**Product brief: slim round robot vacuum cleaner**

**Who and why**
- For flats with mostly hard floors, whose owners want daily dust, hair and crumbs gone without setting anything up.
- A cheap product, the simplest of its range: one button, no map, app, dock or remote control.

**Volume and maker**
- 50,000 a year.
- We are a household-appliance maker with our own toolroom, pressing, moulding, machining, painting and assembly. Regular suppliers cover castings, sheet metal, turned parts, rubber, springs, motors, cells and electronics.

**Size and mass**
- Passes under furniture with 85 mm of clearance.
- Body no more than 320 mm across in any direction, soft parts that give way not counted.
- Under 2 kg.

**Cleaning**
- Lifts grit and grains of rice, and clears dust from the foot of walls.
- Holds 0.2 litres of dust (0.1 kg), emptied from above without tools.

**Driving**
- At least 0.2 m/s on the level; climbs 10 degrees.
- Crosses door sills 10 mm high.
- Turns away from furniture and from stairs, and stops when lifted.

**Power**
- 14.4 V battery, 13 W mean draw, 0.9 hours on a charge.
- Charges within 5 hours from our stock adapter: 19 V, 600 mA, 5.5 × 2.1 mm barrel plug, centre positive.

**Abuse**
- Head-on collision at full speed: 100 N at the nose.
- Charging plug pushed in or pulled out with 30 N.
- Dry rooms; hair and grit everywhere underneath.

**Safety**
- IEC 60335-2-2. The battery can be reached only with a tool.

**Design reasoning**

**What the brief asks in numbers**

At the 2 kg limit the robot weighs 19.6 N. A 10 degree slope takes 3.4 N of that, and I allow 2 N for drag. Each of two driven wheels must then push with 2.7 N. The blow at the nose is 100 N, and the plug's push or pull is 30 N. At 13 W, 0.9 hours needs 11.7 Wh.

**Design decisions**

1. **Suction through a small mouth, without a roller.** I plan for 3 litres of air a second. A duct of 44 × 11 mm carries it at 6.3 m/s at its foot and, narrowing with its draft, at 7 m/s at its top. Rice and 1 mm grit themselves fall at about 7 m/s, so their lift isn't shown: the duct must be narrowed before the moulds are made. A mouth as wide as the robot, 283 × 11 mm, would bring the air down to 1 m/s. A roller would gather more from carpet, but it adds another geared drive to a cheap product and draws on the same 13 W.

2. **Side brushes fetch what the mouth can't reach.** Two three-armed brushes turn inward at 160 rpm. Their bristles pass about 6 mm outside the bumper's side, so they touch the wall. The rated 0.025 N m at 63 mm reach gives 0.4 N at the tips. The hubs lie up in dishes of the belly, 9.5 mm above the floor.

3. **Bin in the middle, axle behind it.** The bin stands over the mouth, so the duct is straight and short. The fan lies behind it, the battery to its left and the main board ahead. The masses balance near the middle of the body. An axle through the middle would leave a front castor almost unloaded and let the robot tip back, so the axle goes 40 mm behind. The price is that the robot doesn't turn within its own circle: it must back off first.

4. **Wheel drive.** A 370-size motor gives 2.5 mN m at 4,800 rpm. Three stages of 12 to 48 teeth make 64 to 1, hence 75 rpm and, on 64 mm tyres, 0.25 m/s. Torque is 2.5 × 64 × about 0.7 for losses = 0.11 N m, against 2.7 N × 32 mm = 0.086 N m needed. Two stages of 8 to 1 would save a gear, but a 96-tooth gear of module 0.6 is 57.6 mm across and would hang 3 mm above the floor. At the 0.35 N m peak the last mesh carries 0.35 / 0.0144 = 24 N. In a tooth 4.2 mm wide, with a form factor of 0.3, that is 24 / (4.2 × 0.6 × 0.3) = 32 MPa, about half of acetal's yield stress. The 5 mm steel axle runs in two oil-soaked bronze bushes. With 10 N on the tyre, 8.4 mm outside the middle of the outer bush, it sees 7 MPa.

5. **The gear case is the suspension arm.** Fixed wheels would lose their grip when the mouth, 7 mm above the floor, rides up on a 10 mm sill. The case therefore swings about the motor's axis and drops the wheel 16 mm. A spring pulls with 4.3 N at a 25 mm lever, which gives 2 N at the tyre, 54 mm from the pivot. On a level floor the robot's weight holds the arm on its upper stop. A finger on the arm closes a switch near the end of the drop; that is the lift signal. Two runners under the belly lift the castor onto a sill and reach back to the mouth. If they ended just behind the castor, a sharp bar 20 mm wide would let the nose down again and stop the robot at the mouth, which hangs 3 mm below the bar's top. When the mouth comes to the bar, 76 mm ahead of the axle, the runners still lie on its far edge, 96 mm ahead, and hold the body up by 4.9 mm there. That is 4.9 × 76 / 96 = 3.9 mm at the mouth. Then the mouth's rear edge, 50 mm ahead of the axle, slides over the bar's whole width. With the arms on their stops it would carry 16.2 × 40 / 50 = 13 N and the tyres 3.2 N. With friction of 0.3 at the mouth, grip of 0.7 at the tyres and 2 N of drag, the push would be 2 + 3.9 - 2.3 = 3.6 N short. Over 20 mm that takes 0.07 J, and at full speed the robot has only 1.65 × 0.25² / 2 = 0.05 J. But the arms drop, and the thrust helps the spring (107 N mm) and the arm's own weight (about 23) to press each tyre down with 130 / (54 - 0.7 × 32) = 4.1 N. The two then push with 0.7 × 8.2 = 5.7 N, against 2 + 0.3 × 8 = 4.4 N needed. The tyres' own climb is in doubt: a square edge 10 mm high asks for a grip of tan 46.6° = 1.06, so the tread must hook over it or be deepened.

6. **Stairs and furniture.** Three infrared pairs look down, one in front and one ahead of each wheel. The front one leads the trailing castor's contact by 35 mm, or 0.14 s at full speed, but by only 19 mm just after backing off, until the castor has swung round. The side ones lead the tyres by 75 mm, or 0.3 s. The bumper slides 4 mm and yaws 1.2 degrees. Two sprung paddles move flags in light gates, so the controller knows which side was hit. Ribs on the chassis take the blow, 50 N each at the nose. Each meets the bumper over some 50 mm², about 1 MPa.

7. **Fan.** A 58 mm impeller turns at 11,500 rpm, a tip speed of 35 m/s. That caps the pressure at 1.2 × 35² = 1.5 kPa. It needs 4 mN m, or 4.8 W at the shaft. Foam gaskets, 4 mm thick and squeezed to 2.8 mm, seal the bin's inlet, its outlet and the filter. The shut lid holds the bin down.

8. **Twelve AAA Ni-MH cells.** They give 14.4 V × 0.85 Ah = 12.2 Wh as rated, but about a tenth less when emptied within the hour: 11 Wh, where 11.7 are needed. Cells of 1,000 mAh would give 13. Four lithium cells would hold more, but they need protection, balancing and declared transport. At 0.25 A, with a fifth for losses, charging takes 0.85 × 1.2 / 0.25 = 4.1 hours, or 4.8 with the larger cells. Near full charge the pack stands at about 12 × 1.5 = 18 V; whether the remaining 1 V still drives 0.25 A must be worked out.

**Making 50,000 a year**

- **Shell, chassis, deck, cases of the wheel gears:** moulded ABS. Walls are mostly 1.6 to 2.5 mm, with draft and rounded inside corners. Where the mould's halves shut on each other, window edges lean.
- **Bin and cover:** clear polycarbonate, so the dust shows.
- **Brush gearboxes, castor fork, paddles:** acetal, because they bear on a turning shaft or a post, or flex.
- **Gears:** sintered bronze pinions, acetal compound gears, nylon output gears. Wheels and brushes share the pinion and the compound gear.
- **Lid hinges and impeller:** glass-filled nylon.
- **Tyres and floor lip:** soft TPE. Inlet flap: silicone.
- **Axles and castor stem:** cold-headed steel, nickel-plated.
- **Gaskets, pad, bumper strip, sensor panes:** die-cut.
- **Bought:** five brushed motors, pack, switches, optical sensors, bushes, pins, filter paper and thread-forming screws.

**Leads**

- Wheel and brush leads go to the nearest edge of the main board. The wheel leads are free to follow the arms.
- Fan, jack and button leads run along the right of the bin, through a fork closed by a cable tie. The battery's lead runs on the left.
- Sockets share a type and pin count only where they share the pin-out.
- The button's lead has a loop of 145 mm, so the top can be lifted with it plugged in.

**Assembly, mostly from above into the chassis**

1. Panes, stair sensors, castor, suction mouth with its floor lip.
2. Wheel modules, their covers, brush drives and drop switches; then the wheel springs.
3. Exhaust panel, fan, paddles, charging socket, main board.
4. Deck, button, bin and lid, built into the top shell aside; six screws from below close the top.
5. Bumper from the front, its lip from below.
6. Battery and door, brushes.

**Service**

- The bin lifts out through the lid; filter and screen lift out of the bin.
- Each brush comes off with one screw. The castor's roller snaps out downward to clear hair.
- The battery is behind a door with two screws. To open the top, the bumper comes off first.

**Check against the brief**

The model doesn't yet have the changes asked for here. The largest: its bin, duct, filter, deck, lid, top shell and bumper are still 8 mm lower than they must become. The screw columns, the chassis's front wall and the leads to the top have to be worked out anew with them.

| Target | Verdict |
|---|---|
| 85 mm clearance | Met: 75.6 mm high; 83.6 mm with the taller bin that the dust needs |
| 320 mm across | Met: 290.4 mm long over the bumper strip, 283 mm wide |
| Under 2 kg | Met by estimate: 1.65 kg; to be weighed |
| Grit, rice, foot of walls | To be tested once the duct is narrower |
| 0.2 litres, 0.1 kg | Missed in use: about 0.17 litres up to the duct's lip, 0.22 only up to the cover. Before the moulds are made, bin, duct, filter, deck and lid must become 8 mm taller, and top shell and bumper too, or the lid would jam under furniture that the bumper misses: 0.17 litres fill 42 mm, so 8 mm add 0.03, only just enough and to be measured |
| Emptied from above, no tools | Met: lid and bin cover open by hand |
| 0.2 m/s | Met: 0.25 m/s |
| 10 degrees | Met on torque: 0.11 against 0.086 N m; grip to be tested |
| 10 mm sill | To be tested before the moulds are made, on broad sills and on a sharp bar only 20 mm wide: the runners lift the mouth onto such a bar, but only the dropping arms give the tyres the push that carries it off, 5.7 N against 4.4 N needed; the tread must also hook over the edge |
| Furniture, stairs, lifting | To be tested |
| 14.4 V, 13 W, 0.9 hours | Voltage met; time missed: 11 / 13 = 0.85 hours, so larger cells are needed. Fan, brushes and board alone take up to 0.88 A × 14.4 V = 12.7 W; the whole draw is to be added up and tested |
| 5 hours' charge, stock adapter | Not shown: 4.8 hours with the larger cells, and only if 0.25 A flows to the end |
| 100 N at the nose | Contact met: 1 MPa, where ABS yields at about 40; bending of the front wall to be calculated and tested |
| 30 N on the plug | To be tested; a chassis post takes the push, the holder's flange behind the shell's wall the pull |
| Hair and grit underneath | To be tested; brushes and castor roller come off for cleaning |
| IEC 60335-2-2 | To be tested; the battery needs a screwdriver |
| 50,000 a year | Processes suit it |
| Cheap, one button | One button fitted; not costed |

**Weak spots still open**

- No sensor looks down behind the wheels, so backing off near a stair must stay short. As a falling robot could hit someone, the controller must back only along the path just driven forward, and then drive at half speed until the castor has swung round; no robot should be sold before that works on a real stair.
- The arm's hold on its upper stop is narrow. On the slope at 1.65 kg, spring (107), thrust (77) and the arm's own weight (about 23) make 207 N mm, against an estimated 230 from the lighter wheel; to be recalculated once the robot is weighed.
- The middle stage of each wheel train runs acetal on acetal; its wear is to be tested.
- A robot that stops with the rear edge of its mouth on a sharp, narrow bar has too little grip to back off, as reverse thrust lifts the arms: each tyre carries 130 / (54 + 0.7 × 32) = 1.7 N, and the two push with 2.4 N. If it can't go on forward, it must be lifted off. To cure that, the mouth must yield upward by 3 mm, or the buyer be asked whether such bars count.

design.py (build123d, millimetres) builds the pieces and their assembly, and ends with product, the parts list, where each made piece names the folder of its shop programs. Its other words: bodies: what moves as one, the first standing still; joins: how the copies of a body hold; joints: a tree, each at 0 in the pose drawn; after: joints that move first; holds_by: the pair that keeps a setting, or hand, or load; lifts_off: kept on by its weight, or free to be pulled out; stops: copies that meet at the end of a range; couples: gears, screws, belts and cables; followers: pushed along until they touch; rolls: how it runs on the floor; springs: their two ends; cables: drawn only; order: each copy with the way it comes from, and how far; show: about six seconds of the product at work; comes_out: pulls right out; along: threaded on before the wire is fixed; limbs: a latch, tab or flap that bends as part of its piece; yearly: how many are made in a year; spec: the ratings, loads, sizes and flows of such a product; turn: leaves its place by turning; drives: what moves each axis; tools: tool points with their payload. Part 1 of 4:

FILE: design.py
"""Slim round robot vacuum cleaner. +y is forward, +x the robot's right; bearings count from straight ahead, to the right."""
import functools
import math

from build123d import *


# ---- Mouldings and screws
SKIN, WALL, THIN_WALL, RIB = 2.5, 2, 1.6, 1.2
DRAFT, LEAST_DRAFT, WINDOW_DRAFT = 1, 0.6, 3  # the last on the edges of windows, along which the mould's halves shut on each other
LEAD_IN, PLAY = 0.3, 0.25
GATE_ROOM, BUMPER_GATE = 0.6, 5  # depth of a relief that faces a gate's vestige; width of the bumper's gate
COVE, THIN_COVE, RIB_COVE = WALL / 2, THIN_WALL / 2, 0.6  # radii of inside corners between walls, and at the roots of ribs and bosses
BOSS, PILOT, CLEAR = 6, 2.1, 2.9  # for 2.6 thread-forming screws
SMALL_BOSS, SMALL_PILOT, SMALL_CLEAR = 5, 1.75, 2.5  # for 2.2 thread-forming screws
BOARD, WIRE, THIN_WIRE = 1.6, 1.2, 0.9  # FR4 and PVC-insulated wire, the thin one for the drop switches

# ---- Chassis
R_BODY, R_BELLY = 140, 121
BELLY, CREASE, SPLIT = 10, 24.5, 30  # underside, top of the sloping skirt, joint of black and white
FLOOR = BELLY + SKIN
SKIRT_SLOPE = math.atan2(CREASE - BELLY, R_BODY - R_BELLY)
SHELL_END = -4.5  # the rear wall ends here, behind the bumper
R_FRONT, FRONT_WALL = 131, 2.4  # wall behind the bumper
SKID_X, SKID_REAR, SKID_FRONT, SKID_STEP = 96, -91.5, -68, 85.5  # square corners of the belly behind the wheels
SHELL_SCREWS = [(125, -42), (88, -83)]  # on each side
DECK_POST = (64, 45)
COLUMN, COLUMN_BORE, COLUMN_TOP = 9.6, 6.4, 61
RIM_TABS = (100, 132, 162)  # bearings of the tabs that centre the top shell

# ---- Top shell, deck and lid
R_SHOULDER, SHOULDER = 136.7, 70.2  # upper edge of the side wall
R_RECESS = 138.6  # the set-back upper wall, continued down to the joint
BEVEL_HIGH, BEVEL_LOW, BEVEL_RISE = 64, 38, 1.4  # middle of the bevel at the sides and across the rear; its rise per mm
BEVEL_FOOT, BEVEL_KNEE, BEVEL_ROUND, BEVEL_SWEEP = 19, 30, 2.5, 0.7  # degrees from the rear; on the ramps, degrees per mm of depth
R_SEAM, SEAM, SEAM_GAP, DECK_GAP = 117, 73.8, 0.3, 0.4
R_STEP, LEDGE, R_LEDGE, LEDGE_AHEAD, STEP_END = 122.3, 70.6, 132, 6, 6  # ledge under the bumper
R_LID, LID_EDGE, CROWN, LID_REAR, LID_GAP = 104.5, 74.7, 75.6, -79, 0.6
NOTCH_MOUTH, NOTCH_ROOT, NOTCH_Y = 45, 36, -67  # finger notch in the lid
TRAY = 72  # floor under the lid
R_DECK_SCREWS, DECK_SCREWS, DECK_SEAT, DECK_TAB = 111.8, (14.5, 82, 140), 67, 3
POCKET_X, POCKET_FRONT, POCKET_FLOOR = 38, -58, 68  # room for the finger under the notch
GRIP_X, GRIP_Y, GRIP_WIDE, GRIP_FLOOR = 61, 13, 26, 54.5  # finger recesses beside the bin
HINGE_X, HINGE_Y, HINGE_Z, HINGE_WIDE, HINGE_PIN = 14, 111, 69, 14, 3.6
NECK_IN, NECK_THICK, HINGE_FOOT, HINGE_SCREWS = 10.5, 4.5, 67.5, (78, 94)  # goose neck
HINGE_SLOT, LID_OPEN, LID_PAD_Y, LID_PAD_LOW = (73, 102.5), 100, 82, 71.2
STOP_ARM, STOP_PEG, STOP_RIB, CHEEK = 17, 4.5, 63, 2.8  # pegs on the hinges meet ribs under the deck when the lid is open
DETENT_Y, DETENT_ROOT, DETENT_THICK, DETENT_LOW, DETENT_TOP = -50.8, -31, 2.8, 64.5, 71.5  # spring arm that holds the lid shut with 5 N
HOOK_WIDE, HOOK_BARB, HOOK_LOW, HOOK_RAMP = 10, 1.2, 60.4, 32  # the ramp on which it lets go, in degrees from upright

# ---- Button and jack
BUTTON_FRONT, R_BUTTON, BUTTON_NARROW, BUTTON_WIDE, BUTTON_TOP, BEZEL = -83.5, 102, 22, 28, 75.6, 2.3
BEZEL_SEAT, BEZEL_FOOT, BUTTON_FOOT, BUTTON_PLAY = 72.6, 71.4, 69.9, 0.3
KEY_Y, KEY_HIGH, KEY_TRAVEL = -93, 4.3, 0.25  # 6 x 6 tactile switch
KEY_BOARD_TOP, KEY_BOARD, KEY_BOARD_SCREW = 68, (-41, 41, -104, -88), (37, -92)
JACK_BEARING, JACK_Z, JACK_WIDE, JACK_TOP, JACK_FACE, JACK_PLATE = 142.5, 36.6, 15, 46, 139.5, 1.7
JACK_RIM, JACK_RIM_PROUD = 1.2, 0.4  # raised rim round the jack
SOCKET_WIDE, SOCKET_HIGH, SOCKET_LONG, SOCKET_AXIS, SOCKET_MOUTH, SOCKET_TABS = 9, 11, 14.5, 6.5, 6.4, (-13.7, -7.7)  # 5.5 x 2.1 DC barrel socket

# ---- Exhaust panel
PANEL_X, PANEL_TOP, PANEL_FRONT = 57, 26.7, -104.3
SLOT_PITCH, SLOT_WIDE, SLOT_GROUP, R_SLOT_IN, R_SLOT_OUT = 5.5, 2, 35, 116, 135
PANEL_SCREW, PANEL_SEAT, PANEL_EAR = (51, -99), 19, 47.8
PANEL_EAR_ROOT = PANEL_FRONT + (PANEL_SEAT - FLOOR) * math.tan(math.radians(WINDOW_DRAFT))

# ---- Bumper
BUMPER_Y, R_BUMPER, BUMPER_TOP, R_BUMPER_TOP, R_FLANGE, FLANGE_UNDER = 7, 141.5, 75.6, 137.4, 127.5, 73.2
BUMPER_STEP, R_LIP, LIP_BOTTOM = 61, 129.5, 12.6
STRIP_END, STRIP_Z, STRIP_HIGH, STRIP_THICK = 80, 33.5, 11, 2
BUMPER_TRAVEL, BUMPER_YAW, BUFFER_X, BUFFER_TOP = 4, 1.2, 12, 58
R_LIP_SCREWS, LIP_SCREWS, LIP_BOSS_TOP, LIP_WINDOW, LIP_WINDOW_TOP = 136.6, (18, 50, 80), 38, 3.8, 23
GUIDE_Y, GUIDE_NOSE, GUIDE_PIN, GUIDE_TAB, SIDE_TAB = 137.5, 141.6, 4, SPLIT - WALL, 66  # pin in a slot at the nose, tabs at the sides
R_SHELF, SHELF_AHEAD, SHELF_END, UPPER_SHELF = 133.4, 2, 58, 66
GLIDERS, R_GLIDER, GLIDER_RAMP = (60, 120), 126.8, 0.8  # ribs on which the bumper rides; they lap the ledge by 2 mm or more at full yaw
PADDLE_PIVOT, PADDLE_Z, PADDLE_SEAT, PADDLE_POST = (33, 111), 31, 28, 5.4
PADDLE_BEARING, PADDLE_NOSE, FLAG_X, PADDLE_NOTCH = 26.5, 3.8, 14, (42, 68)
FLAG_LAP, PADDLE_REST, PADDLE_STOP_X = 0.8, 0.8, 19  # the flag covers the beam by so much; the paddle's stop lies so many degrees past its rest
RETURN_X, RETURN_FROM, RETURN_LONG, RETURN_FREE, RETURN_OUTER, RETURN_WIRE = 24, 113, 12, 18.5, 4.5, 0.4

# ---- Gears, shared by wheels and brushes
MODULE, PINION_TEETH, WHEEL_TEETH, SHIFT, BACKLASH = 0.6, 12, 48, 0.3, 0.12
CENTRES, STAGE = MODULE * (PINION_TEETH + WHEEL_TEETH) / 2, WHEEL_TEETH / PINION_TEETH
GEAR_FACE, GEAR_STEP, GEAR_LONG, OUTPUT_FACE, OUTPUT_RECESS, PINION_LONG = 3.5, 4, 8.2, 4.2, 1.2, 4.6
PIN, PIN_LONG, PIN_SHORT = 2, 16, 14  # ISO 2338
R_CASE = 17.2
GATE_PAD, GATE_PAD_AT = 2.6, 8.4  # on the axle gear's web, where the gate's vestige runs 1.2 clear of the cover

# ---- Motors
SHAFT, MOTOR_BOSS, MOTOR_SCREW, MOTOR_TAB = 2, 6.4, 8.5, 2.5
CAN_370, LONG_370, CAN_500, LONG_500 = 24.4, 30.8, 32, 19.5
SHAFT_SEAT, PIN_SEAT = SHAFT - 0.02, PIN - 0.03  # press fits
TAB_AT, REAR_SHAFT, PINION_Z, PIN_Z = 8, 39.5, 3, 1.2
SHAFT_LONG = PINION_Z + PINION_LONG  # pinions, vanes and impeller are pressed on until the flat ram meets the end of the shaft
VENT, VENT_AT = 2.5, 7.5  # in the fan motor's face

# ---- Wheels and their arms
WHEEL_Y, R_WHEEL, WHEEL_X, WHEEL_WIDE = -40, 32, 102, 14
R_RIM, TYRE_WIDE, TREAD_BLOCKS, TREAD_DEEP, TREAD_GAP, TYRE_KEYS = 27.5, 12.8, 24, 1.5, 3, 6
TYRE_STRETCH = 0.6  # the tyre is moulded so much under the rim's radius
ARM = 3 * CENTRES
PIVOT_Y, ARM_DROP = WHEEL_Y + ARM, 17
CASE_X, CASE_DEEP, FIRST_GEAR = 82, 17, 3.6  # gear case: its inner face, its depth, the first gear's level
CASE_SCREW = 16.1  # screws stand midway between the shafts, so far to each side that their bosses clear the teeth by 0.8
COLLAR, TRUNNION = 28, 9  # the arm's two journals
AXLE, AXLE_END, AXLE_COLLAR, AXLE_SHOULDER, AXLE_FOOT, AXLE_STEP, AXLE_TIP = 5, 4, 6.1, 5.6, 2.4, 22.5, 30.5
BUSH, BUSH_LONG = 9, 4  # sintered bush 5 x 9 x 4
WELL_IN, WELL_MID, WELL_OUT, WELL_FRONT, WELL_STEP, WELL_HEEL, WELL_REAR = 81, 103.5, 117.3, 32.5, -4, -59, -73.2
HOOD_TOP, HOOD_WALL, R_FENDER, HOOD_SCREWS = 53, 1.8, 35.5, [(91, 39.5), (111, 3.5), (89, -66)]  # wheel cover
LUG_WIDE, LUG_THICK, LUG_TOP, SPRING_Z, ANCHOR_Y, ANCHOR, ANCHOR_TOP = 7, 2.4, 62, 57, -55, 4.4, 59
EYE, EYE_BEHIND = 2, 0.6  # hole in the lug for the spring's hook
# The spring pulls with 4.3 N: the tyre grips while the mouth rides on a sill, and on a level floor the robot's weight holds the arm on its upper stop.
SPRING_OUTER, SPRING_WIRE, SPRING_COILS, SPRING_FREE, SPRING_TENSION = 5.5, 0.6, 62, 46, 0.6  # the last is its initial tension in N
SPRING_X, SPRING_FROM, SPRING_TO = CASE_X + LUG_THICK / 2, PIVOT_Y - EYE_BEHIND - EYE / 2, ANCHOR_Y - ANCHOR / 2  # its hooks bear in the eye and behind the post
SPRING_LONG = SPRING_FROM - SPRING_TO
LEVER_HINGE, LEVER_LONG, LEVER_SLOPE, SWITCH_THICK, SWITCH_HOLES, SWITCH_PINS = (-5.4, 5.3), 10.8, 1, 5.8, 6.5, 5.08  # 13 x 6 microswitch, pressed
LEVER_STROKE, LEVER_EDGE, SWITCH_X, SWITCH_Z = 11.5, 1.3, 95.4, 56
FINGER_AHEAD, FINGER_THICK, FINGER_LONG = 1.2, 1.8, 11  # on the lug; it presses the switch only in the last 4 of the wheel's 16 mm of drop


def finger_face(z):
    """Where the finger's rear face lies at that height when the wheel has dropped."""
    return PIVOT_Y + FINGER_AHEAD / math.cos(math.radians(ARM_DROP)) - (z - R_WHEEL) * math.tan(math.radians(ARM_DROP))


SWITCH_AT = (SWITCH_X, finger_face(SWITCH_Z + SWITCH_THICK - LEVER_EDGE) - LEVER_HINGE[1] - LEVER_LONG * math.sin(math.radians(LEVER_SLOPE)) - 0.15)
SWITCH_PEG, SWITCH_SCREW = ((SWITCH_AT[0] + side * SWITCH_HOLES / 2, SWITCH_AT[1]) for side in (-1, 1))
GATE, GATE_GAP, R_VANE, VANE_FINS, VANE_LONG = (6, 4, 5), 3, 8, 6, 6  # light gate and encoder vane
R_ENCODER, ENCODER_TAB, TAB_SLOT = 12.2, (24, 18), (3, 1)

# ---- Side brushes
BRUSH_AT, BRUSH_REACH, BRUSH_ARMS = (85, 66), 63, 3
BRUSH_TRAIN = 35  # degrees by which the gear train points forward of inboard
HUB, HUB_LOW, HUB_HIGH, HUB_SQUARE, HUB_SEAT, SQUARE_END = 24, 9.5, 16.2, 4.8, 12, 13.6
R_DISH, DISH_DEEP, HUB_GAP = 23, 3, 0.8  # the hub lies up in a dish of the belly, so that only bristles meet a sill
TUFT_ROOT, TUFT_FREE, TUFT_KNEE, TUFT_Z, TUFT_DROOP, TUFT_TIP = 6.5, 13, 26, 15.9, 18, 1.7  # the bristles press on the floor, which bends their tips up
BOX_LOW, BOX_TOP, BRUSH_GEAR, BRUSH_SHAFT, BRUSH_STUB, NECK = 17.5, 29.6, 19.9, 7, 5, 10  # brush gearbox
BOX_EAR = (27, 21)

# ---- Castor
CASTOR_Y, TRAIL, R_ROLLER, ROLLER_WIDE, R_FORK, FORK_GAP = 88, 8, 8, 9, 18, 1
FORK_UNDER, FORK_TOP, STEM_SEAT, STEM, STEM_PLAY, END_PLAY = 17, 22.5, 33.5, 4, 0.2, 0.5
CHEEK_LOW, PIN_THROAT = 4.5, 1.7  # the roller's pin snaps into the fork from below with about 8 N, and is prised out to clear hair
CROWN_LAP, JAW_SLIT, JAW_FRONT = 0.6, 1.2, 4.8  # the seat reaches so far past the pin's crown; the slit ahead of it, and the cheek's front at its root
RAMP_X, RAMP_LOW, RAMP_Y, RAMP_TAIL = 22, 3.5, (39, 82, 100, 118), (52, 5.3)  # runners that lift the castor, and then the mouth, onto a 10 mm sill; the tail rises to clear the bristles

# ---- Air path
MOUTH_Y, MOUTH_WIDE, MOUTH_LONG, MOUTH_FLARE, MOUTH_LOW, MOUTH_SCREW, MOUTH_SUNK = 25, 44, 11, 80, 7, (46, 22), 0.3
BLADE_Y, BLADE_LOW = 14.8, 0.6
FOAM, FOAM_FITTED, FOAM_RIM = 4, 2.8, 4
BIN_X, BIN_REAR, BIN_FRONT, BIN_LOW, BIN_TOP, BIN_DRAFT, BIN_GAP = 39.4, -41, 42, FLOOR + FOAM_FITTED, 70.4, 1.5, 0.6
DUCT_TOP = 59  # 3 litres a second rise in the duct at 7 m/s; the bin holds 0.17 litres up to here and 0.22 up to its cover
FLAP_THICK, FLAP_ROOT, FLAP_OPEN, FLAP_COLLAR, FLAP_STRETCH = 0.5, 30, 60, 5, 0.15
FLAP_TAPER = 8  # degrees by which the collar narrows inside, so that its foot grips the duct
CATCH_X, CATCH_Z, CATCH_WIDE, LATCH_WIDE, LATCH_THICK, LATCH_LOW, THUMB_X = 40.4, 58.5, 7, 13, 1.7, 55.5, 45
COVER_TOP, COVER_PIVOT, COVER_PIN, COVER_KNUCKLE, COVER_OPEN, BIN_LUG, BIN_LUG_X = 72.6, (-43, 68), 20, 2.4, 103.5, 3.2, 49
COVER_SEAT = PIN - 0.015  # a light fit, which doesn't craze polycarbonate; the pin's knurl holds it
OUTLET_WIDE, OUTLET_HIGH, OUTLET_Z = 52, 30, 40.5
FILTER_WIDE, FILTER_HIGH, FILTER_DEEP, FILTER_WALL, FILTER_RIB, PLEATS, PLEAT_PITCH, PLEAT_DEEP = 66, 51, 11, 2.3, 18, 19, 3, 9
FILTER_WEDGE, RAIL_X, KEY_EAR, KEY_RIB_HIGH = BIN_DRAFT + LEAST_DRAFT, 29.5, 2.4, 25  # the filter's frame is a wedge between the bin's rear wall and its rails
SCREEN_WIDE, SCREEN_HIGH, SCREEN_THICK, SCREEN_RIM, MESH_THICK = 62.8, 47.8, 1.8, 3, 0.3
SCREEN_SEAT = SCREEN_THICK + 0.05
FAN_Y, R_IMPELLER, R_EYE, BLADES = -84, 29, 13.5, 9
R_VOLUTE, VOLUTE_STEP, EXIT_X, EXIT_Y, R_PLENUM = 41, 2.8, 18.8, -110, 16
SCROLL_LOW, SCROLL_FLOOR, SCROLL_TOP, IMPELLER_Z, FAN_MOTOR_Z = 12.7, 14.2, 23.8, 15, 34.2
FAN_SCREWS, FAN_FLANGE = [(38, -56), (-31, -53), (-38, -98.5)], (33, 19.5, 62)
IMPELLER_HUB = IMPELLER_Z + 2
FAN_SHAFT = FAN_MOTOR_Z - IMPELLER_HUB

# ---- Battery and boards
CELL, PACK_HIGH, PACK_AT, PACK_LOW = 10.5, 46, (-57, -42), 14.5  # AAA cells, two by six
DOOR_AT, DOOR_WIDE, DOOR_LONG, DOOR_SCREW, PAD, PAD_THICK = (PACK_AT[0], -46), 30, 99, 44.5, (18, 52, 3), 3
PACK_SOCKET, PACK_SOCKET_Z, PLUG_ROOM = (10, 5.5, 10), 12, 11  # on the pack's rear end, its mouth downward, in a pocket of the bay
PLUG_WAY = (12, 7, 1)  # in the pocket's roof; the lead's JST XH plug passes it
CABLE_GUIDE, CABLE_LOW, DECK_GUIDE, DECK_LEAD = (55, -20), 46.8, (65, -78), 64  # forks for the leads on the chassis and under the deck
GUIDE_SLOT, TIE, TIE_WIDE = 6.2, (12.1, 1.3), 2.5  # a cable tie closes each fork
MAIN_BOARD, MAIN_Z, MAIN_REAR_POST = (-38, 38, 46, 116), 38, (33, 51)
STAIR_BEARINGS, R_STAIR, STAIR_Z, STAIR_BOARD, STAIR_SCREW = (0, 72, -72), 115, 19, (-15.5, 15.5, -4.5, 9.5), (12, 3)
PANE_WIDE, PANE_LONG, PANE_BAR, PANE_LAP, PANE_Z, PANE_THICK = 12.4, 7.6, 1.4, 1, 11, 0.5
STAIR_SENSOR, SENSOR_CLIPS, CLIP_HOLE, SENSOR_MARK = (10.2, 5.8, 7), [(0, 1.9), (0, -1.9)], 2.5, (4.65, -2.45)  # TCRT5000: body, holes of its clips and of its marking peg
STAIR_SOCKET, KEY_SOCKET, ENCODER_SOCKET, GATE_PADS = (0, 6), (15, -96.5), (-17, 0), (4, 3.2)
SOCKET_PITCH = {"ZH": 1.5, "PH": 2, "XH": 2.5, "XA": 2.5}  # JST series; sockets share a series and a pin count only where they share the pin-out
SOCKETS = {  # on the main board: x, y, whether the row of pins runs along y, and their series
    **{f"{hand} {name}": (side * 33.5, y, True, series) for hand, side in (("right", 1), ("left", -1))
       for name, y, series in (("wheel", 63, "PH"), ("drop", 75, "ZH"), ("stair", 85, "PH"), ("brush", 95, "PH"))},
    "front stair": (0, 111, False, "PH"), "battery": (-21, 51, False, "XH"), "button": (-6, 51, False, "PH"), "fan": (8, 51, False, "XH"), "jack": (20, 51, False, "XA")}


# ---------------------------------------------------------------- Features that many pieces share
def tan(degrees):
    return math.tan(math.radians(degrees))


def polar(radius, bearing, ahead=0):
    return radius * math.sin(math.radians(bearing)), ahead + radius * math.cos(math.radians(bearing))


def both(*points):
    """Each point and its mirror image on the left."""
    return [(side * x, y) for x, y in points for side in (1, -1)]


def abreast(*points):
    """Each point and its mirror image across a gear train."""
    return [(x, side * y) for x, y in points for side in (1, -1)]


def facing(bearing, radius=0, ahead=0):
    """A place whose +y points outward on that bearing."""
    return Pos(*polar(radius, bearing, ahead)) * Rot(0, 0, -bearing)


def spot(place, point):
    return tuple((place * Pos(*point)).position)[:len(point)]


def outline(points, radius=0):
    """A polygon; a third number on a point rounds that corner."""
    clockwise = sum((b[0] - a[0]) * (b[1] + a[1]) for a, b in zip(points, [*points[1:], points[0]])) > 0
    with BuildSketch() as sketch:
        Polygon(*[p[:2] for p in points[::-1 if clockwise else 1]], align=None)
        for p in points:
            if corner := (p[2] if len(p) > 2 else radius):
                fillet(sketch.vertices().sort_by_distance((*p[:2], 0))[0], corner)
    return sketch.face()


def rectangle(x0, x1, y0, y1, radius=0):
    return outline([(x0, y0), (x1, y0), (x1, y1), (x0, y1)], radius)


def centred(wide, long, radius=0, at=(0, 0)):
    return rectangle(at[0] - wide / 2, at[0] + wide / 2, at[1] - long / 2, at[1] + long / 2, radius)


def strip(start, end, wide, rounded=False):
    """A rib or slot between two points."""
    way = Vector(end) - Vector(start)
    with BuildSketch() as sketch:
        with Locations(Pos((Vector(start) + Vector(end)) / 2) * Rot(0, 0, math.degrees(math.atan2(way.Y, way.X)))):
            SlotCenterToCenter(way.length, wide) if rounded else Rectangle(way.length, wide)
    return sketch.face()


def drafted(face, z0, z1, draft=DRAFT):
    """The face drawn from z0 to z1, narrowing on the way."""
    face = face if face.normal_at().Z > 0 else -face
    rise = Vector(0, 0, abs(z1 - z0))
    solid = Solid.extrude_taper(face, rise, draft) if draft else Solid.extrude(face, rise)
    return Pos(0, 0, z0) * (solid if (solid.center().Z > 0) == (z1 > z0) else solid.mirror(Plane.XY))


def straight(face, z0, z1):
    return drafted(face, z0, z1, 0)


def block(x0, x1, y0, y1, z0, z1):
    return Pos(x0, y0, z0) * Solid.make_box(x1 - x0, y1 - y0, z1 - z0)


def across(face, x0, x1):
    """A side view (y, z) drawn across from x0 to x1."""
    return Plane.YZ * straight(face, x0, x1)


def web(side, x, thick, root, tip):
    """An upright rib at x with the side view (y, z), drafted from the level root to the level tip."""
    ys = [point[0] for point in side]
    return across(outline(side), x - thick, x + thick) & drafted(rectangle(x - thick / 2, x + thick / 2, min(ys) - 2, max(ys) + 2), root, tip, LEAST_DRAFT)


def turned(profile, at=(0, 0), bearings=(-270, 90)):
    """A half section (r, z) turned about an upright axis."""
    face = Rot(0, 0, 90 - bearings[1]) * (Plane.XZ * outline(profile))
    return Pos(*at) * Solid.revolve(face, bearings[1] - bearings[0], Axis.Z)


def post(at, z0, z1, diameter, draft=LEAST_DRAFT):
    """A round boss or core that narrows from z0 to z1."""
    return turned([(0, z0), (diameter / 2, z0), (diameter / 2 - abs(z1 - z0) * tan(draft), z1), (0, z1)], at)


def hole(at, z0, z1, diameter):
    return post(at, z0, z1, diameter, 0)


def bore(at, mouth, end, diameter, draft=0):
    """A hole with a lead-in chamfer at its mouth."""
    r, lead = diameter / 2, math.copysign(LEAD_IN, end - mouth)
    return turned([(0, mouth), (r + LEAD_IN, mouth), (r, mouth + lead), (r - abs(end - mouth) * tan(draft), end), (0, end)], at)


def pilot(at, mouth, end, diameter):
    """The cored hole of a thread-forming screw."""
    return bore(at, mouth, end, diameter + 0.06, LEAST_DRAFT)


def countersunk(at, face, through, sunk=0):
    return turned([(0, face), (2.6, face), (2.6, face + sunk + 0.2), (CLEAR / 2, face + sunk + 1.35), (CLEAR / 2, face + through), (0, face + through)], at)


def pair(*solids):
    return [s for solid in solids for s in (solid, solid.mirror(Plane.YZ))]


def cut(solids):
    add(solids, mode=Mode.SUBTRACT)


def inside_corners():
    """The edges at which two faces of the piece meet in a sharp inside corner."""
    seen, corners = {}, ShapeList()
    for face in faces():
        for edge in face.edges():
            if edge in seen:
                first, second = (side.normal_at(edge @ 0.5) for side in (face, seen[edge]))
                if first.cross(second).dot(edge % 0.5) < -0.7:
                    corners.append(edge)
            seen[edge] = face
    return corners


def add_coved(solids, radius=RIB_COVE):
    """Adds walls, ribs or bosses, and rounds the inside corners in which they meet the piece."""
    add(solids)
    added = Compound(solids) if isinstance(solids, list) else solids
    fillet([edge for edge in inside_corners() if added.distance_to(edge @ 0.5) < 0.01], radius)


def at_level(rims, z):
    return rims.filter_by(lambda edge: all(abs((edge @ t).Z - z) < 0.01 for t in (0, 0.5, 1)))


def rounded_end(solid, z, radius):
    """The solid with the rim of its end at that level rounded."""
    return solid.fillet(radius, at_level(solid.edges(), z))


@functools.cache
def teeth(count, shift, start):
    """Involute spur teeth, 20 degrees; the first tooth stands at the angle start."""
    pitch, pressure = MODULE * count / 2, math.radians(20)
    base, root, tip = pitch * math.cos(pressure), pitch + MODULE * (shift - 1.25), pitch + MODULE * (shift + 0.95)
    involute = lambda angle: math.tan(angle) - angle
    thick = MODULE * (math.pi / 2 + 2 * shift * math.tan(pressure)) - BACKLASH / 2
    half = lambda r: thick / (2 * pitch) + involute(pressure) - involute(math.acos(min(base / r, 1)))
    point = lambda r, angle: (r * math.cos(angle), r * math.sin(angle), 0)
    low, edges = max(base, root), []
    flank = (low, (low + tip) / 2, tip)
    for k in range(count):
        middle, step = math.radians(start) + 2 * math.pi * k / count, 2 * math.pi / count
        rising = [point(r, middle - half(r)) for r in flank]
        falling = [point(r, middle + half(r)) for r in reversed(flank)]
        gap = [point(root, middle + half(low)), point(root, middle + step - half(low))]
        edges += [Edge.make_three_point_arc(*rising), Edge.make_line(rising[-1], falling[0]), Edge.make_three_point_arc(*falling), Edge.make_line(*gap)]
        if low > root:
            edges += [Edge.make_line(falling[-1], gap[0]), Edge.make_line(gap[1], point(low, middle + step - half(low)))]
    return Face(Wire(edges))


def pinion_teeth():
    return teeth(PINION_TEETH, SHIFT, 0)


def wheel_teeth():
    return teeth(WHEEL_TEETH, -SHIFT, 180 / WHEEL_TEETH)


def gear_recess(face, floor):
    """Cores a gear out between hub and rim, down to its web."""
    return turned([(5, face), (11.8, face), (11.5, floor), (5.3, floor)])


# ---------------------------------------------------------------- The skin
@functools.cache
def dish(inset, top=SPLIT):
    """Belly and sloping skirt, or the same surface further in."""
    r, crease = R_BODY - inset, CREASE + inset * math.tan(math.pi / 4 - SKIRT_SLOPE / 2)
    rim = [(r, SPLIT), (r, top)] if top > SPLIT else [(r, SPLIT)]
    return turned([(0, BELLY + inset), (R_BELLY - inset * math.tan(SKIRT_SLOPE / 2), BELLY + inset), (r - 0.1, crease, 4 - inset), *rim, (0, top)])


def skids(inset):
    x, y, step = SKID_X + 0.4 - inset, SKID_REAR - 0.4 + inset, SKID_STEP + inset
    plan = [(66, SKID_FRONT), (66, y + 0.8), (step, y + 0.8), (step, y), (x, y), (x, SKID_FRONT)]
    return pair(drafted(outline(plan), 22 + inset, BELLY + inset, 1.5))


@functools.cache
def crown():
    """The domed top of lid and deck."""
    with BuildPart() as dome:
        with BuildSketch(Plane.XZ):
            with BuildLine():
                TangentArc((0, CROWN), (R_LID, LID_EDGE), tangent=(1, 0))
                Polyline((R_LID, LID_EDGE), (R_SEAM, SEAM), (R_SEAM, 50), (0, 50), (0, CROWN))
            make_face()
        revolve(axis=Axis.Z)
    return dome.solid()


def under_crown(wall):
    return turned([(0, CROWN - wall), (35, CROWN - wall), (R_LID, LID_EDGE - wall), (R_SEAM, SEAM - wall), (R_SEAM, 49), (0, 49)])


def bevel_height(angle):
    """Level of the styling bevel at an angle from the rear: low across the rear, a ramp, high along the sides."""
    def ramp(start):
        past = abs(angle) - start
        return max(past, 0) if abs(past) > BEVEL_ROUND else (past + BEVEL_ROUND) ** 2 / (4 * BEVEL_ROUND)
    return BEVEL_LOW + (BEVEL_HIGH - BEVEL_LOW) * (ramp(BEVEL_FOOT) - ramp(BEVEL_KNEE)) / (BEVEL_KNEE - BEVEL_FOOT)


@functools.cache
def side_wall(inset):
    """The top shell as a solid: a set-back wall and sloping shoulder, and a proud band under the bevel."""
    low, lean = SPLIT - inset, (SEAM - SHOULDER) / (R_SHOULDER - R_SEAM)
    upper = turned([(0, low), (R_RECESS - inset, low), (R_SHOULDER - inset, SHOULDER - inset + lean * inset, inset / 2), (R_SEAM - 2, SEAM - inset + lean * 2), (0, SEAM - inset + lean * 2)])
    band = turned([(130, low), (R_BODY - inset, low), (R_BODY - inset - 0.45, 68), (130, 68)], bearings=(86, 274))
    angles = range(-98, 99)
    rails = []
    for out in (-2.6, 2):
        points = []
        for angle in angles:
            level = bevel_height(max(abs(angle) - out * BEVEL_SWEEP - inset / 4, 0)) - out * BEVEL_RISE - inset / 2
            points.append(Vector(*polar(R_BODY - 1.1 - inset + out, 180 + angle), level))
        rails.append(Edge.make_spline(points, parameters=[float(a) for a in angles]))
    above = Solid.extrude(Face.make_surface_from_curves(*rails), (0, 0, 45))
    return upper + (band - above - turned([(0, 50), (R_BODY - 3.5 - inset, 50), (R_BODY - 3.5 - inset, 80), (0, 80)]))


def lid_outline(grow, notch=False):
    with BuildSketch() as plan:
        Circle(R_LID + grow)
        add(rectangle(-120, 120, -120, LID_REAR - grow), mode=Mode.SUBTRACT)
        if notch:
            add(outline([(-NOTCH_MOUTH - grow, LID_REAR - 9), (NOTCH_MOUTH + grow, LID_REAR - 9), (NOTCH_MOUTH - grow, LID_REAR - grow), (NOTCH_ROOT - grow, NOTCH_Y - grow, 9 - grow),
                         (grow - NOTCH_ROOT, NOTCH_Y - grow, 9 - grow), (grow - NOTCH_MOUTH, LID_REAR - grow)]), mode=Mode.SUBTRACT)
    return plan.face()


def button_outline(grow):
    """A trapezoid with round front corners, whose rear edge follows the lid's circle."""
    lean = (BUTTON_WIDE - BUTTON_NARROW) / (BUTTON_FRONT + R_BUTTON - 4)
    narrow, front = BUTTON_NARROW + grow * 0.7, BUTTON_FRONT + grow
    with BuildSketch() as plan:
        add(outline([(-narrow - 30 * lean, front - 30), (narrow + 30 * lean, front - 30), (narrow, front, 5 + grow), (-narrow, front, 5 + grow)]))
        Circle(R_BUTTON + grow, mode=Mode.INTERSECT)
        fillet(plan.vertices().sort_by(Axis.Y)[:2], max(0.8 + grow / 2, 0.8))
    return plan.face()


def bin_outline(grow):
    return rectangle(-BIN_X - grow, BIN_X + grow, BIN_REAR - grow, BIN_FRONT + grow, 5 + grow)


def wheel_well(grow):
    """The right wheel's and arm's opening, from above."""
    nook = THIN_WALL if grow > 0 else 0
    return outline([(WELL_IN - grow, WELL_FRONT + grow, 1 + grow), (WELL_MID + grow, WELL_FRONT + grow, 4 + grow), (WELL_MID + grow, WELL_STEP + grow, nook), (WELL_OUT + grow, WELL_STEP + grow, 1 + grow),
                    (WELL_OUT + grow, WELL_REAR - grow, 3 + grow), (WHEEL_X - 1.5 - grow, WELL_REAR - grow, 1 + grow), (WHEEL_X - 1.5 - grow, WELL_HEEL - grow, nook), (WELL_IN - grow, WELL_HEEL - grow, 1 + grow)])


def saddles(open_to):
    """Seats of the right arm's two journals, open upward or downward."""
    seats = []
    for diameter, x0, x1 in ((COLLAR, WELL_IN - 4, WELL_IN + 1), (TRUNNION, WELL_MID - 1, WELL_MID + 4)):
        r = diameter / 2 + PLAY / 2
        seats.append(across(strip((PIVOT_Y, R_WHEEL), (PIVOT_Y, R_WHEEL + open_to * 10), 2 * r, rounded=True), x0, x1))
    return seats


def battery_bay(grow):
    middle = (PACK_AT[0], PACK_AT[1] - PLUG_ROOM / 2)
    plan, roof = centred(2 * CELL + 2.4 + 2 * grow, 6 * CELL + 2.4 + PLUG_ROOM + 2 * grow, 3 + grow, middle), PACK_LOW + PACK_HIGH + grow
    return rounded_end(drafted(plan, BELLY + 1, roof, LEAST_DRAFT), roof, COVE + grow)


def castor_well(grow):
    return rounded_end(post((0, CASTOR_Y), BELLY, FORK_TOP + grow, 2 * (R_FORK + FORK_GAP + grow), DRAFT), FORK_TOP + grow, COVE + grow)


def cable_fork(at, root, tip, leads):
    """A blade with a slot that is open at its tip and reaches to the level `leads`."""
    grow = 2 * (abs(tip - root) - 2) * tan(LEAST_DRAFT)
    return drafted(centred(TIE[0] + grow, TIE[1] + grow, 0, at), root, tip, LEAST_DRAFT) - drafted(centred(GUIDE_SLOT, 4, 0, at), tip + math.copysign(1, tip - root), leads)


def exhaust_opening():
    return drafted(rectangle(-PANEL_X - SEAM_GAP - 0.1, PANEL_X + SEAM_GAP + 0.1, -150, PANEL_FRONT + SEAM_GAP), BELLY - 1, PANEL_TOP + SEAM_GAP, LEAST_DRAFT)


def door_outline(grow):
    return centred(DOOR_WIDE + 2 * grow, DOOR_LONG + 2 * grow, 5 + grow, DOOR_AT)


DOOR_SCREWS = [(DOOR_AT[0], DOOR_AT[1] + side * DOOR_SCREW) for side in (1, -1)]
PACK_END = PACK_AT[1] - 3 * CELL - 0.2
LEAD_HOLE = (PACK_AT[0], PACK_END - PLUG_ROOM + 1 + PLUG_WAY[1] / 2)
STAIR_PLACES = [facing(bearing, R_STAIR) for bearing in STAIR_BEARINGS]
STAIR_SCREWS = [spot(place, point) for place in STAIR_PLACES for point in both(STAIR_SCREW)]
BRUSH_PLACES = [Pos(*BRUSH_AT) * Rot(0, 0, 180 - BRUSH_TRAIN), Pos(-BRUSH_AT[0], BRUSH_AT[1]) * Rot(0, 0, BRUSH_TRAIN)]
BOX_EARS = [spot(place, point) for place in BRUSH_PLACES for point in abreast(BOX_EAR)]
COLUMNS = both(*SHELL_SCREWS, DECK_POST)
BOARD_POSTS = both(PADDLE_PIVOT, MAIN_REAR_POST)


def pane_windows(grow):
    """One for the emitter and one for the receiver; the bar between them rises to the sensor and stops stray light."""
    return [rectangle(*sorted((side * PANE_BAR / 2, side * (PANE_WIDE / 2 + grow))), -PANE_LONG / 2 - grow, PANE_LONG / 2 + grow, 1) for side in (1, -1)]


def sensor_pocket():
    """Two windows, a seat for a pane above each, and room for the sensor's face."""
    return [*(straight(window, BELLY, PANE_Z) for window in pane_windows(0)), *(straight(seat, PANE_Z, FLOOR + 1) for seat in pane_windows(PANE_LAP)),
            block(-PANE_BAR, PANE_BAR, 1 - PANE_LONG / 2 - PANE_LAP, PANE_LONG / 2 + PANE_LAP - 1, STAIR_Z - STAIR_SENSOR[2] - 0.25, FLOOR + 1)]


def buffers():
    """Ribs that take a blow on the bumper at the end of its slide or of its yaw."""
    room = [(0, GUIDE_TAB), (R_BUMPER - SKIN, GUIDE_TAB), (R_BUMPER - SKIN - 0.38, BUMPER_STEP - 1), (0, BUMPER_STEP - 1)]
    rib = lambda x: drafted(rectangle(x - 1.1, x + 1.1, R_FRONT - 1.6, 150), GUIDE_TAB, BUFFER_TOP, LEAST_DRAFT)
    return pair(rib(BUFFER_X) & turned(room, (0, BUMPER_Y - BUMPER_TRAVEL)), facing(SIDE_TAB) * rib(0) & turned(room, polar(GUIDE_Y - BUMPER_Y, 180 + BUMPER_YAW, GUIDE_Y)))


# Bosses of the chassis as (places, top, diameter, pilot)
CHASSIS_BOSSES = [(both(*HOOD_SCREWS), SPLIT, BOSS, PILOT), (BOX_EARS, BOX_TOP - WALL, BOSS, PILOT), (FAN_SCREWS, SCROLL_TOP - WALL, BOSS, PILOT),
                  (both(PANEL_SCREW), PANEL_SEAT, BOSS, PILOT), (STAIR_SCREWS, STAIR_Z, SMALL_BOSS, SMALL_PILOT)]


def chassis_frame():
    """What stands on the belly, with coves at its roots."""
    knee, far = R_BELLY - SKIN * math.tan(SKIRT_SLOPE / 2), R_BODY + 10
    rib = lambda start, end, high: drafted(strip(start, end, 1.5), BELLY, high, LEAST_DRAFT)
    side_column, rear_column = SHELL_SCREWS
    with BuildPart() as frame:
        add(turned([(0, BELLY - 1), (far, BELLY - 1), (far, FLOOR + (far - knee) * math.tan(SKIRT_SLOPE)), (knee, FLOOR, 4), (0, FLOOR)]))
        cut(skids(SKIN))
        # Foot of the front wall, wheel wells, battery bay, castor well and screw columns
        add_coved(turned([(R_FRONT - FRONT_WALL, BELLY), (R_FRONT + 1, BELLY), (R_FRONT + 1, SPLIT), (R_FRONT - FRONT_WALL + 0.2, SPLIT)], bearings=(-92.8, 92.8)), COVE)
        add_coved(pair(drafted(wheel_well(WALL + 0.2), BELLY, SPLIT, LEAST_DRAFT)), COVE)
        add(drafted(door_outline(WALL + PLAY), BELLY + 1, FLOOR + WALL))
        add_coved([battery_bay(WALL), castor_well(WALL), *(post(at, BELLY, COLUMN_TOP, COLUMN) for at in both(DECK_POST))], COVE)
        add_coved(post((0, CASTOR_Y), FORK_TOP, STEM_SEAT, 8.2), COVE)
        # Dishes for the brushes' hubs
        neck = HUB / 2 + HUB_GAP
        add([turned([(0, BELLY + 1), (R_DISH + 0.6, BELLY + 1), (R_DISH + 0.6, FLOOR - 0.2), (neck + WALL, FLOOR + DISH_DEEP - 0.4), (neck + WALL, BOX_LOW - 0.2), (0, BOX_LOW - 0.2)], at) for at in both(BRUSH_AT)])
        # Bosses, and posts for the main board and the paddles
        add_coved([*(post(at, BELLY, high, wide) for places, high, wide, _ in CHASSIS_BOSSES for at in places), *pair(post(rear_column, BELLY, COLUMN_TOP, COLUMN))])
        add_coved([*(post(at, BELLY + 1, 17.5, BOSS) for at in both(MOUTH_SCREW)),
                   *(turned([(0, BELLY + 1), (4, BELLY + 1), (3.8, PADDLE_SEAT), (PADDLE_POST / 2, PADDLE_SEAT), (PADDLE_POST / 2 - 0.1, MAIN_Z), (0, MAIN_Z)], at) for at in BOARD_POSTS)])
        # Floor ribs as (from, to, top)
        ribs = [(MAIN_REAR_POST, PADDLE_PIVOT, 24), ((R_FORK + 2, CASTOR_Y), (PADDLE_PIVOT[0], CASTOR_Y), 23), ((WELL_MID + 1, 12), (R_FRONT - 1, 12), 26),
                ((WELL_OUT + 1, -15), (R_BODY, -15), 26), *(((70, y), (WELL_IN - 1, y), 26) for y in (-20, -50))]
        single = [((46, -80), (46, -4), 26), ((70, -80), (70, -4), 26), *(((46, y), (70, y), 26) for y in (-79.25, -50, -20, -4.75))]
        add_coved([*pair(*(rib(*r) for r in ribs)), *(rib(*r) for r in single)])
        add_coved(rib(*both((WELL_IN, DECK_POST[1])), 22))
        add_coved(rib((0, DECK_POST[1]), (0, CASTOR_Y - R_FORK - 2), 20))
        add_coved(pair(rib(HOOD_SCREWS[2], rear_column, 25), rib(rear_column, (PANEL_X + 2, -95), 18)))
        add(pair(rib(rear_column, (100, -94), 25)))
        # Ties from the wheel wells to the nearest bosses, the door's bosses, and a fork that guides the leads from the rear
        ties = [strip(at, (at[0] + dx, at[1] + dy), RIB + 0.3) for at, (dx, dy) in zip(HOOD_SCREWS, [(0, -5.8), (0, -6.3), (0, 5.8)])]
        ties += [strip(side_column, (WELL_OUT + 1, side_column[1]), 5), rectangle(WELL_OUT + 1, WELL_OUT + 4.5, WELL_REAR + 3, WELL_REAR + 10)]
        add([*pair(post(side_column, BELLY, COLUMN_TOP, COLUMN), *(drafted(tie, BELLY, SPLIT - 2, LEAST_DRAFT) for tie in ties)), *(post(at, FLOOR + 1, 21.5, BOSS) for at in DOOR_SCREWS),
             cable_fork(CABLE_GUIDE, BELLY + 1, CABLE_LOW + 8, CABLE_LOW - WIRE)])
    return frame.part

def make_chassis():
    inside = dish(SKIN / 2, 80) + skids(SKIN / 2)
    standing = lambda solids: [solid & inside for solid in solids]
    with BuildPart() as chassis:
        add([dish(0), *skids(0)])
        cut([dish(SKIN, 80), *skids(SKIN)])
        add(chassis_frame() & inside)
        # The front half is set back behind the bumper, and walled up to the shell's ledge.
        top = LEDGE - WALL
        add(standing(pair(drafted(rectangle(R_FRONT - 2, R_BODY + 1, SHELL_END - WALL - 0.2, SHELL_END + 1), BELLY, SPLIT, LEAST_DRAFT))))
        add(turned([(R_FRONT - FRONT_WALL + 0.2, SPLIT), (R_FRONT + 1, SPLIT), (R_FRONT + 1, top), (R_FRONT - FRONT_WALL + 0.62, top)], bearings=(-91, 91)) & drafted(rectangle(-150, 150, SHELL_END + 3, 150), SPLIT, top, LEAST_DRAFT))
        cut(drafted(rectangle(-150, 150, SHELL_END - 0.5, 150), 80, BELLY + 2, LEAST_DRAFT) - post((0, 0), BELLY, 81, 2 * R_FRONT + 0.16))
        cut(pair(drafted(rectangle(PADDLE_NOTCH[0] - 0.7, PADDLE_NOTCH[1] + 0.7, 100, 130), 70, PADDLE_SEAT + 0.5)))
        # Guide of the bumper: a slotted tab at the nose and a plain one on each side
        add_coved(buffers())
        add([straight(rectangle(-5, 5, R_FRONT - 1.6, GUIDE_NOSE, 0.8), GUIDE_TAB, SPLIT), *pair(facing(SIDE_TAB) * straight(rectangle(-7, 7, R_FRONT - 1.4, R_FRONT + 7, 1), GUIDE_TAB, SPLIT))])
        cut(straight(strip((0, GUIDE_Y - BUMPER_TRAVEL - PLAY), (0, GUIDE_Y - PLAY / 2), GUIDE_PIN + PLAY, rounded=True), GUIDE_TAB, SPLIT))
        # Wheel wells with the saddles of the arms, and dishes for the brushes' hubs
        cut(pair(drafted(wheel_well(0), SPLIT, FLOOR, LEAST_DRAFT), straight(wheel_well(-0.2), BELLY - 1, FLOOR + 1) & block(0, 150, -150, PIVOT_Y, 0, 20), *saddles(1)))
        neck = HUB / 2 + HUB_GAP
        cut([turned([(0, BELLY), (R_DISH, BELLY), (neck, BELLY + DISH_DEEP), (neck + 0.05, BOX_LOW - 0.5), (neck + 0.55, BOX_LOW), (0, BOX_LOW)], at) for at in both(BRUSH_AT)])
        # Runners beside the castor, and on to the mouth
        rear, heel, toe, front = RAMP_Y
        add_coved(pair(web([(rear, BELLY + 1), (rear, BELLY), (*RAMP_TAIL, 8), (heel, RAMP_LOW), (toe, RAMP_LOW, 8), (front, BELLY), (front, BELLY + 1)], RAMP_X, 1.8, BELLY + 1, RAMP_LOW - 1)))
        # The bay has a rebate for its door, and two ribs that part the pack from its plug's pocket
        cut([battery_bay(0), straight(door_outline(PLAY), BELLY, FLOOR), straight(centred(*PLUG_WAY, LEAD_HOLE), PACK_LOW + PACK_HIGH - 1, 70),
             castor_well(0), bore((0, CASTOR_Y), FORK_TOP, STEM_SEAT, STEM + STEM_PLAY)])
        add_coved([drafted(centred(5.5, 2.1, 0, (PACK_AT[0] + side * (CELL - 1), PACK_END - 1.15)), PACK_LOW + PACK_HIGH + 1, PACK_LOW + 5, LEAST_DRAFT) for side in (1, -1)])
        cut([*(pilot(at, high, max(high - 9, FLOOR - 0.3), size) for places, high, _, size in CHASSIS_BOSSES for at in places),
             *(post(at, BELLY, high - 10.5, 3.2) for places, high, _, _ in CHASSIS_BOSSES for at in places if high > CREASE),
             *(post(at, BELLY - 1, COLUMN_TOP - WALL, COLUMN_BORE) for at in COLUMNS), *(hole(at, COLUMN_TOP - WALL, COLUMN_TOP, CLEAR) for at in COLUMNS),
             *(pilot(at, FLOOR, 20, PILOT) for at in DOOR_SCREWS), *(pilot(at, BELLY, 16, PILOT) for at in both(MOUTH_SCREW)),
             *(pilot(at, MAIN_Z, PADDLE_SEAT, PILOT) for at in BOARD_POSTS), *(post(at, BELLY, PADDLE_SEAT - WALL, 4.6) for at in BOARD_POSTS)])
        # Pockets of the paddles' springs, stops of the paddles, rests of the bin and of the jack, tabs for the shell
        seat, jack_back, jack_low = RETURN_FROM + RETURN_LONG, JACK_FACE - JACK_PLATE - SOCKET_LONG - 0.1, JACK_Z - SOCKET_AXIS
        stop = 2 * PADDLE_PIVOT[1] - RETURN_FROM - (PADDLE_PIVOT[0] - PADDLE_STOP_X) * tan(PADDLE_REST) + (PADDLE_Z - 1.5 - BELLY) * tan(LEAST_DRAFT)
        add(standing([*pair(drafted(rectangle(PADDLE_STOP_X, PADDLE_STOP_X + WALL, stop - 5, stop), BELLY, PADDLE_Z + 1.5, LEAST_DRAFT)),
                      facing(JACK_BEARING) * web([(jack_back - 12, BELLY), (jack_back - 1, BELLY), (jack_back - 1, JACK_Z + 1), (jack_back - 2.6, JACK_Z + 1)], 0, WALL, BELLY, JACK_Z + 2),
                      *pair(drafted(rectangle(RETURN_X - 4, RETURN_X + 4, seat - 0.2, seat + 3.4), BELLY, PADDLE_Z + 4, LEAST_DRAFT),
                            *(drafted(centred(1.6, 5, 0, (RETURN_X + dx, seat - 1.5)), BELLY, high, LEAST_DRAFT) for dx, high in ((-3.1, PADDLE_Z + 3), (0, PADDLE_Z - RETURN_OUTER / 2 - 0.1), (3.1, PADDLE_Z + 3)))),
                      facing(JACK_BEARING) * drafted(rectangle(-5, 5, jack_back - 2.2, jack_back + 0.25), BELLY, JACK_Z + 2, LEAST_DRAFT),
                      facing(JACK_BEARING) * drafted(rectangle(-3, 3, R_BODY - 7, R_BODY - 5), BELLY, jack_low, LEAST_DRAFT),
                      *pair(*(drafted(centred(6, RIB, 0, (30, y)), BELLY, BIN_LOW) for y in (-32, 32)))]))
        rim = R_BODY - SKIN
        tab = [(rim - 1.9, PANEL_TOP + 0.6), (rim + 1, PANEL_TOP + 0.6), (rim + 1, SPLIT), (rim - 0.2, SPLIT), (rim - 0.3, SPLIT + 2.4), (rim - 0.8, SPLIT + 3), (rim - 1.75, SPLIT + 3)]
        add(pair(*(turned([(r, z if z > PANEL_TOP + 1 or bearing > 155 else 23 + (r - rim + 1.9) * 0.75) for r, z in tab], bearings=(bearing - 1.5, bearing + 1.5)) for bearing in RIM_TABS)))
        cut(post((0, FAN_Y), FLOOR, FLOOR - GATE_ROOM, BOSS, 30))  # room for the vestige of the scroll's gate
        # Openings: exhaust, suction and stair sensors
        cut([exhaust_opening(), straight(centred(MOUTH_WIDE, MOUTH_LONG, 3, (0, MOUTH_Y)), BELLY, FLOOR),
             *(place * solid for place in STAIR_PLACES for solid in sensor_pocket())])
    return chassis.part


def make_exhaust_panel():
    slots = [k * SLOT_PITCH for k in range(-4, 5)] + [side * (SLOT_GROUP + k * SLOT_PITCH) for k in range(4) for side in (1, -1)]
    with BuildPart() as panel:
        add(dish(0))
        cut(dish(SKIN, 80))
        add(block(-PANEL_X, PANEL_X, -150, PANEL_FRONT, 0, PANEL_TOP), mode=Mode.INTERSECT)
        with BuildSketch() as vents:
            for x in slots:
                add(strip((x, min(-math.sqrt(R_SLOT_IN ** 2 - x * x), PANEL_FRONT - 5)), (x, 0.5 - math.sqrt(R_SLOT_OUT ** 2 - x * x)), SLOT_WIDE, rounded=True))
        extrude(amount=SPLIT, mode=Mode.SUBTRACT)
        # Cheeks close the exhaust chamber and carry the screw ears
        cheek = outline([(PANEL_X - 0.2, PANEL_FRONT - 0.1), (47.5, PANEL_FRONT - 0.1), (47.5, PANEL_FRONT - 1.9), (PANEL_X - 2, PANEL_FRONT - 1.9), (PANEL_X - 2, -130), (PANEL_X - 0.2, -130)])
        add(pair(drafted(cheek, BELLY, SCROLL_TOP - 0.2, LEAST_DRAFT) & dish(SKIN / 2, 80)))
        add(pair(straight(outline([(PANEL_EAR, PANEL_FRONT - 1), (PANEL_X - 0.5, PANEL_FRONT - 1), (PANEL_X - 0.5, PANEL_SCREW[1] + 3.6, 3), (PANEL_EAR, PANEL_SCREW[1] + 3.6, 3)]), PANEL_SEAT, PANEL_SEAT + WALL)))
        add(pair(across(outline([(PANEL_FRONT - 1, FLOOR), (PANEL_FRONT, FLOOR), (PANEL_EAR_ROOT, PANEL_SEAT), (PANEL_FRONT - 1, PANEL_SEAT)]), PANEL_EAR, PANEL_X - 0.5)))
        cut([hole(at, PANEL_SEAT, PANEL_SEAT + WALL, CLEAR) for at in both(PANEL_SCREW)])
    return panel.part


def front_cutaway(top):
    """Where the bumper takes the place of the shell's wall."""
    return drafted(rectangle(-150, 150, SHELL_END, 150), SPLIT - 3, top, LEAST_DRAFT)


def jack_notch():
    return facing(JACK_BEARING) * drafted(rectangle(-JACK_WIDE / 2 - 0.2, JACK_WIDE / 2 + 0.2, R_BODY - 5, R_BODY + 5), SPLIT - 1, JACK_TOP, LEAST_DRAFT)


DECK_SCREW_PLACES = [(0, R_DECK_SCREWS), *both(*(polar(R_DECK_SCREWS, bearing) for bearing in DECK_SCREWS))]
HINGE_SCREW_PLACES = both(*((HINGE_X, y) for y in HINGE_SCREWS))


def make_top_shell():
    with BuildPart() as shell:
        add(side_wall(0))
        cut(side_wall(SKIN))
        # In front the wall gives way to the bumper, and a ledge runs under it ahead of a step.
        add([turned([(R_STEP - WALL, LEDGE - WALL), (R_SHOULDER - 0.5, LEDGE - WALL), (R_SHOULDER - 0.5, SHOULDER - 0.6), (R_STEP - WALL - 0.1, SEAM - 1.6)], bearings=(-92.5, 92.5)),
             turned([(R_STEP, LEDGE - WALL), (R_RECESS, LEDGE - WALL), (R_RECESS, LEDGE), (R_STEP, LEDGE)], bearings=(-84, 84))])
        step = outline([(-150, 150), (-150, SHELL_END - 8), (-R_STEP + 3, STEP_END + 2), (R_STEP - 3, STEP_END + 2), (150, SHELL_END - 8), (150, 150)])
        cut(straight(step, LEDGE, 80) - post((0, 0), LEDGE, 80, 2 * R_STEP + 1, 15))
        cut([front_cutaway(LEDGE - WALL), front_cutaway(80) - hole((0, LEDGE_AHEAD), 0, 90, 2 * R_LEDGE)])
        # Seam wall round the deck, and the tabs on which the deck is screwed; the front ones also close the hinges' saddles
        add(turned([(R_SEAM - 1, 69), (R_SEAM + 1.9, 69), (R_SEAM + 2, SEAM - 1), (R_SEAM - 1, SEAM - 1)]))
        tab = [(108, DECK_SEAT - DECK_TAB), (R_SEAM + 1.4, DECK_SEAT - DECK_TAB), (R_SEAM + 1.5, 70), (108, 70)]
        gaps = pair(drafted(centred(HINGE_WIDE + 0.8, 30, 0, (HINGE_X, HINGE_Y)), DECK_SEAT - DECK_TAB - 1, TRAY, LEAST_DRAFT))
        add([turned(tab, bearings=(-DECK_SCREWS[0] - 2.5, DECK_SCREWS[0] + 2.5)) - gaps, *pair(*(turned(tab, bearings=(b - 2.5, b + 2.5)) for b in DECK_SCREWS[1:]))])
        cut(post((0, 0), SEAM + 1, DECK_SEAT, 2 * R_SEAM + 0.1))
        cut([hole(at, DECK_SEAT - DECK_TAB, DECK_SEAT, SMALL_CLEAR) for at in DECK_SCREW_PLACES])
        # Bosses for the screws from below
        side, rear = SHELL_SCREWS
        add(pair(post(side, 70, COLUMN_TOP, BOSS), post(rear, 72, COLUMN_TOP, BOSS), drafted(strip(side, (side[0] * 1.031, side[1] * 1.031), 3.6), 69.5, COLUMN_TOP + 3.5)))
        cut([pilot(at, COLUMN_TOP, 69.6, PILOT) for at in both(*SHELL_SCREWS)])
        rim = rectangle(-JACK_WIDE / 2 - JACK_RIM, JACK_WIDE / 2 + JACK_RIM, R_BODY - 1.5, R_BODY + 2)
        add(facing(JACK_BEARING) * drafted(rim, SPLIT, JACK_TOP + JACK_RIM, LEAST_DRAFT) & post((0, 0), SPLIT, BEVEL_HIGH, 2 * (R_BODY + JACK_RIM_PROUD)))
        cut(jack_notch())
    return shell.part


def bin_well(grow, low):
    return drafted(bin_outline(BIN_GAP + grow + (TRAY - BIN_TOP) * tan(BIN_DRAFT)), TRAY, low, BIN_DRAFT)


def deck_pockets(grow):
    """Finger room beside the bin and under the lid's notch."""
    pocket = lambda plan, floor: rounded_end(drafted(plan, TRAY, floor - grow, 3), floor - grow, COVE + grow)
    return [*pair(pocket(rectangle(BIN_X - 6, GRIP_X + grow, GRIP_Y - GRIP_WIDE / 2 - grow, GRIP_Y + GRIP_WIDE / 2 + grow, 4 + grow), GRIP_FLOOR)),
            pocket(rectangle(-POCKET_X - grow, POCKET_X + grow, LID_REAR - LID_GAP + 0.2 - grow * 0.9, POCKET_FRONT + grow, 4 + grow), POCKET_FLOOR)]


def fan_notch():
    return drafted(rectangle(-FAN_FLANGE[0] - 3.4, FAN_FLANGE[0] + 3.4, BIN_REAR - 8, BIN_REAR + 4), BELLY, FAN_FLANGE[2] + 0.5, WINDOW_DRAFT)


def lid_pad(lower, grow):
    """The lid thickens toward its hinges; the tray dips under it."""
    low = LID_PAD_LOW - lower
    return turned([(0, low), (22, low), (46, low + 2.2), (46, low + 2.6), (0, low + 2.6)], (0, LID_PAD_Y)) & straight(lid_outline(grow), 60, 80)
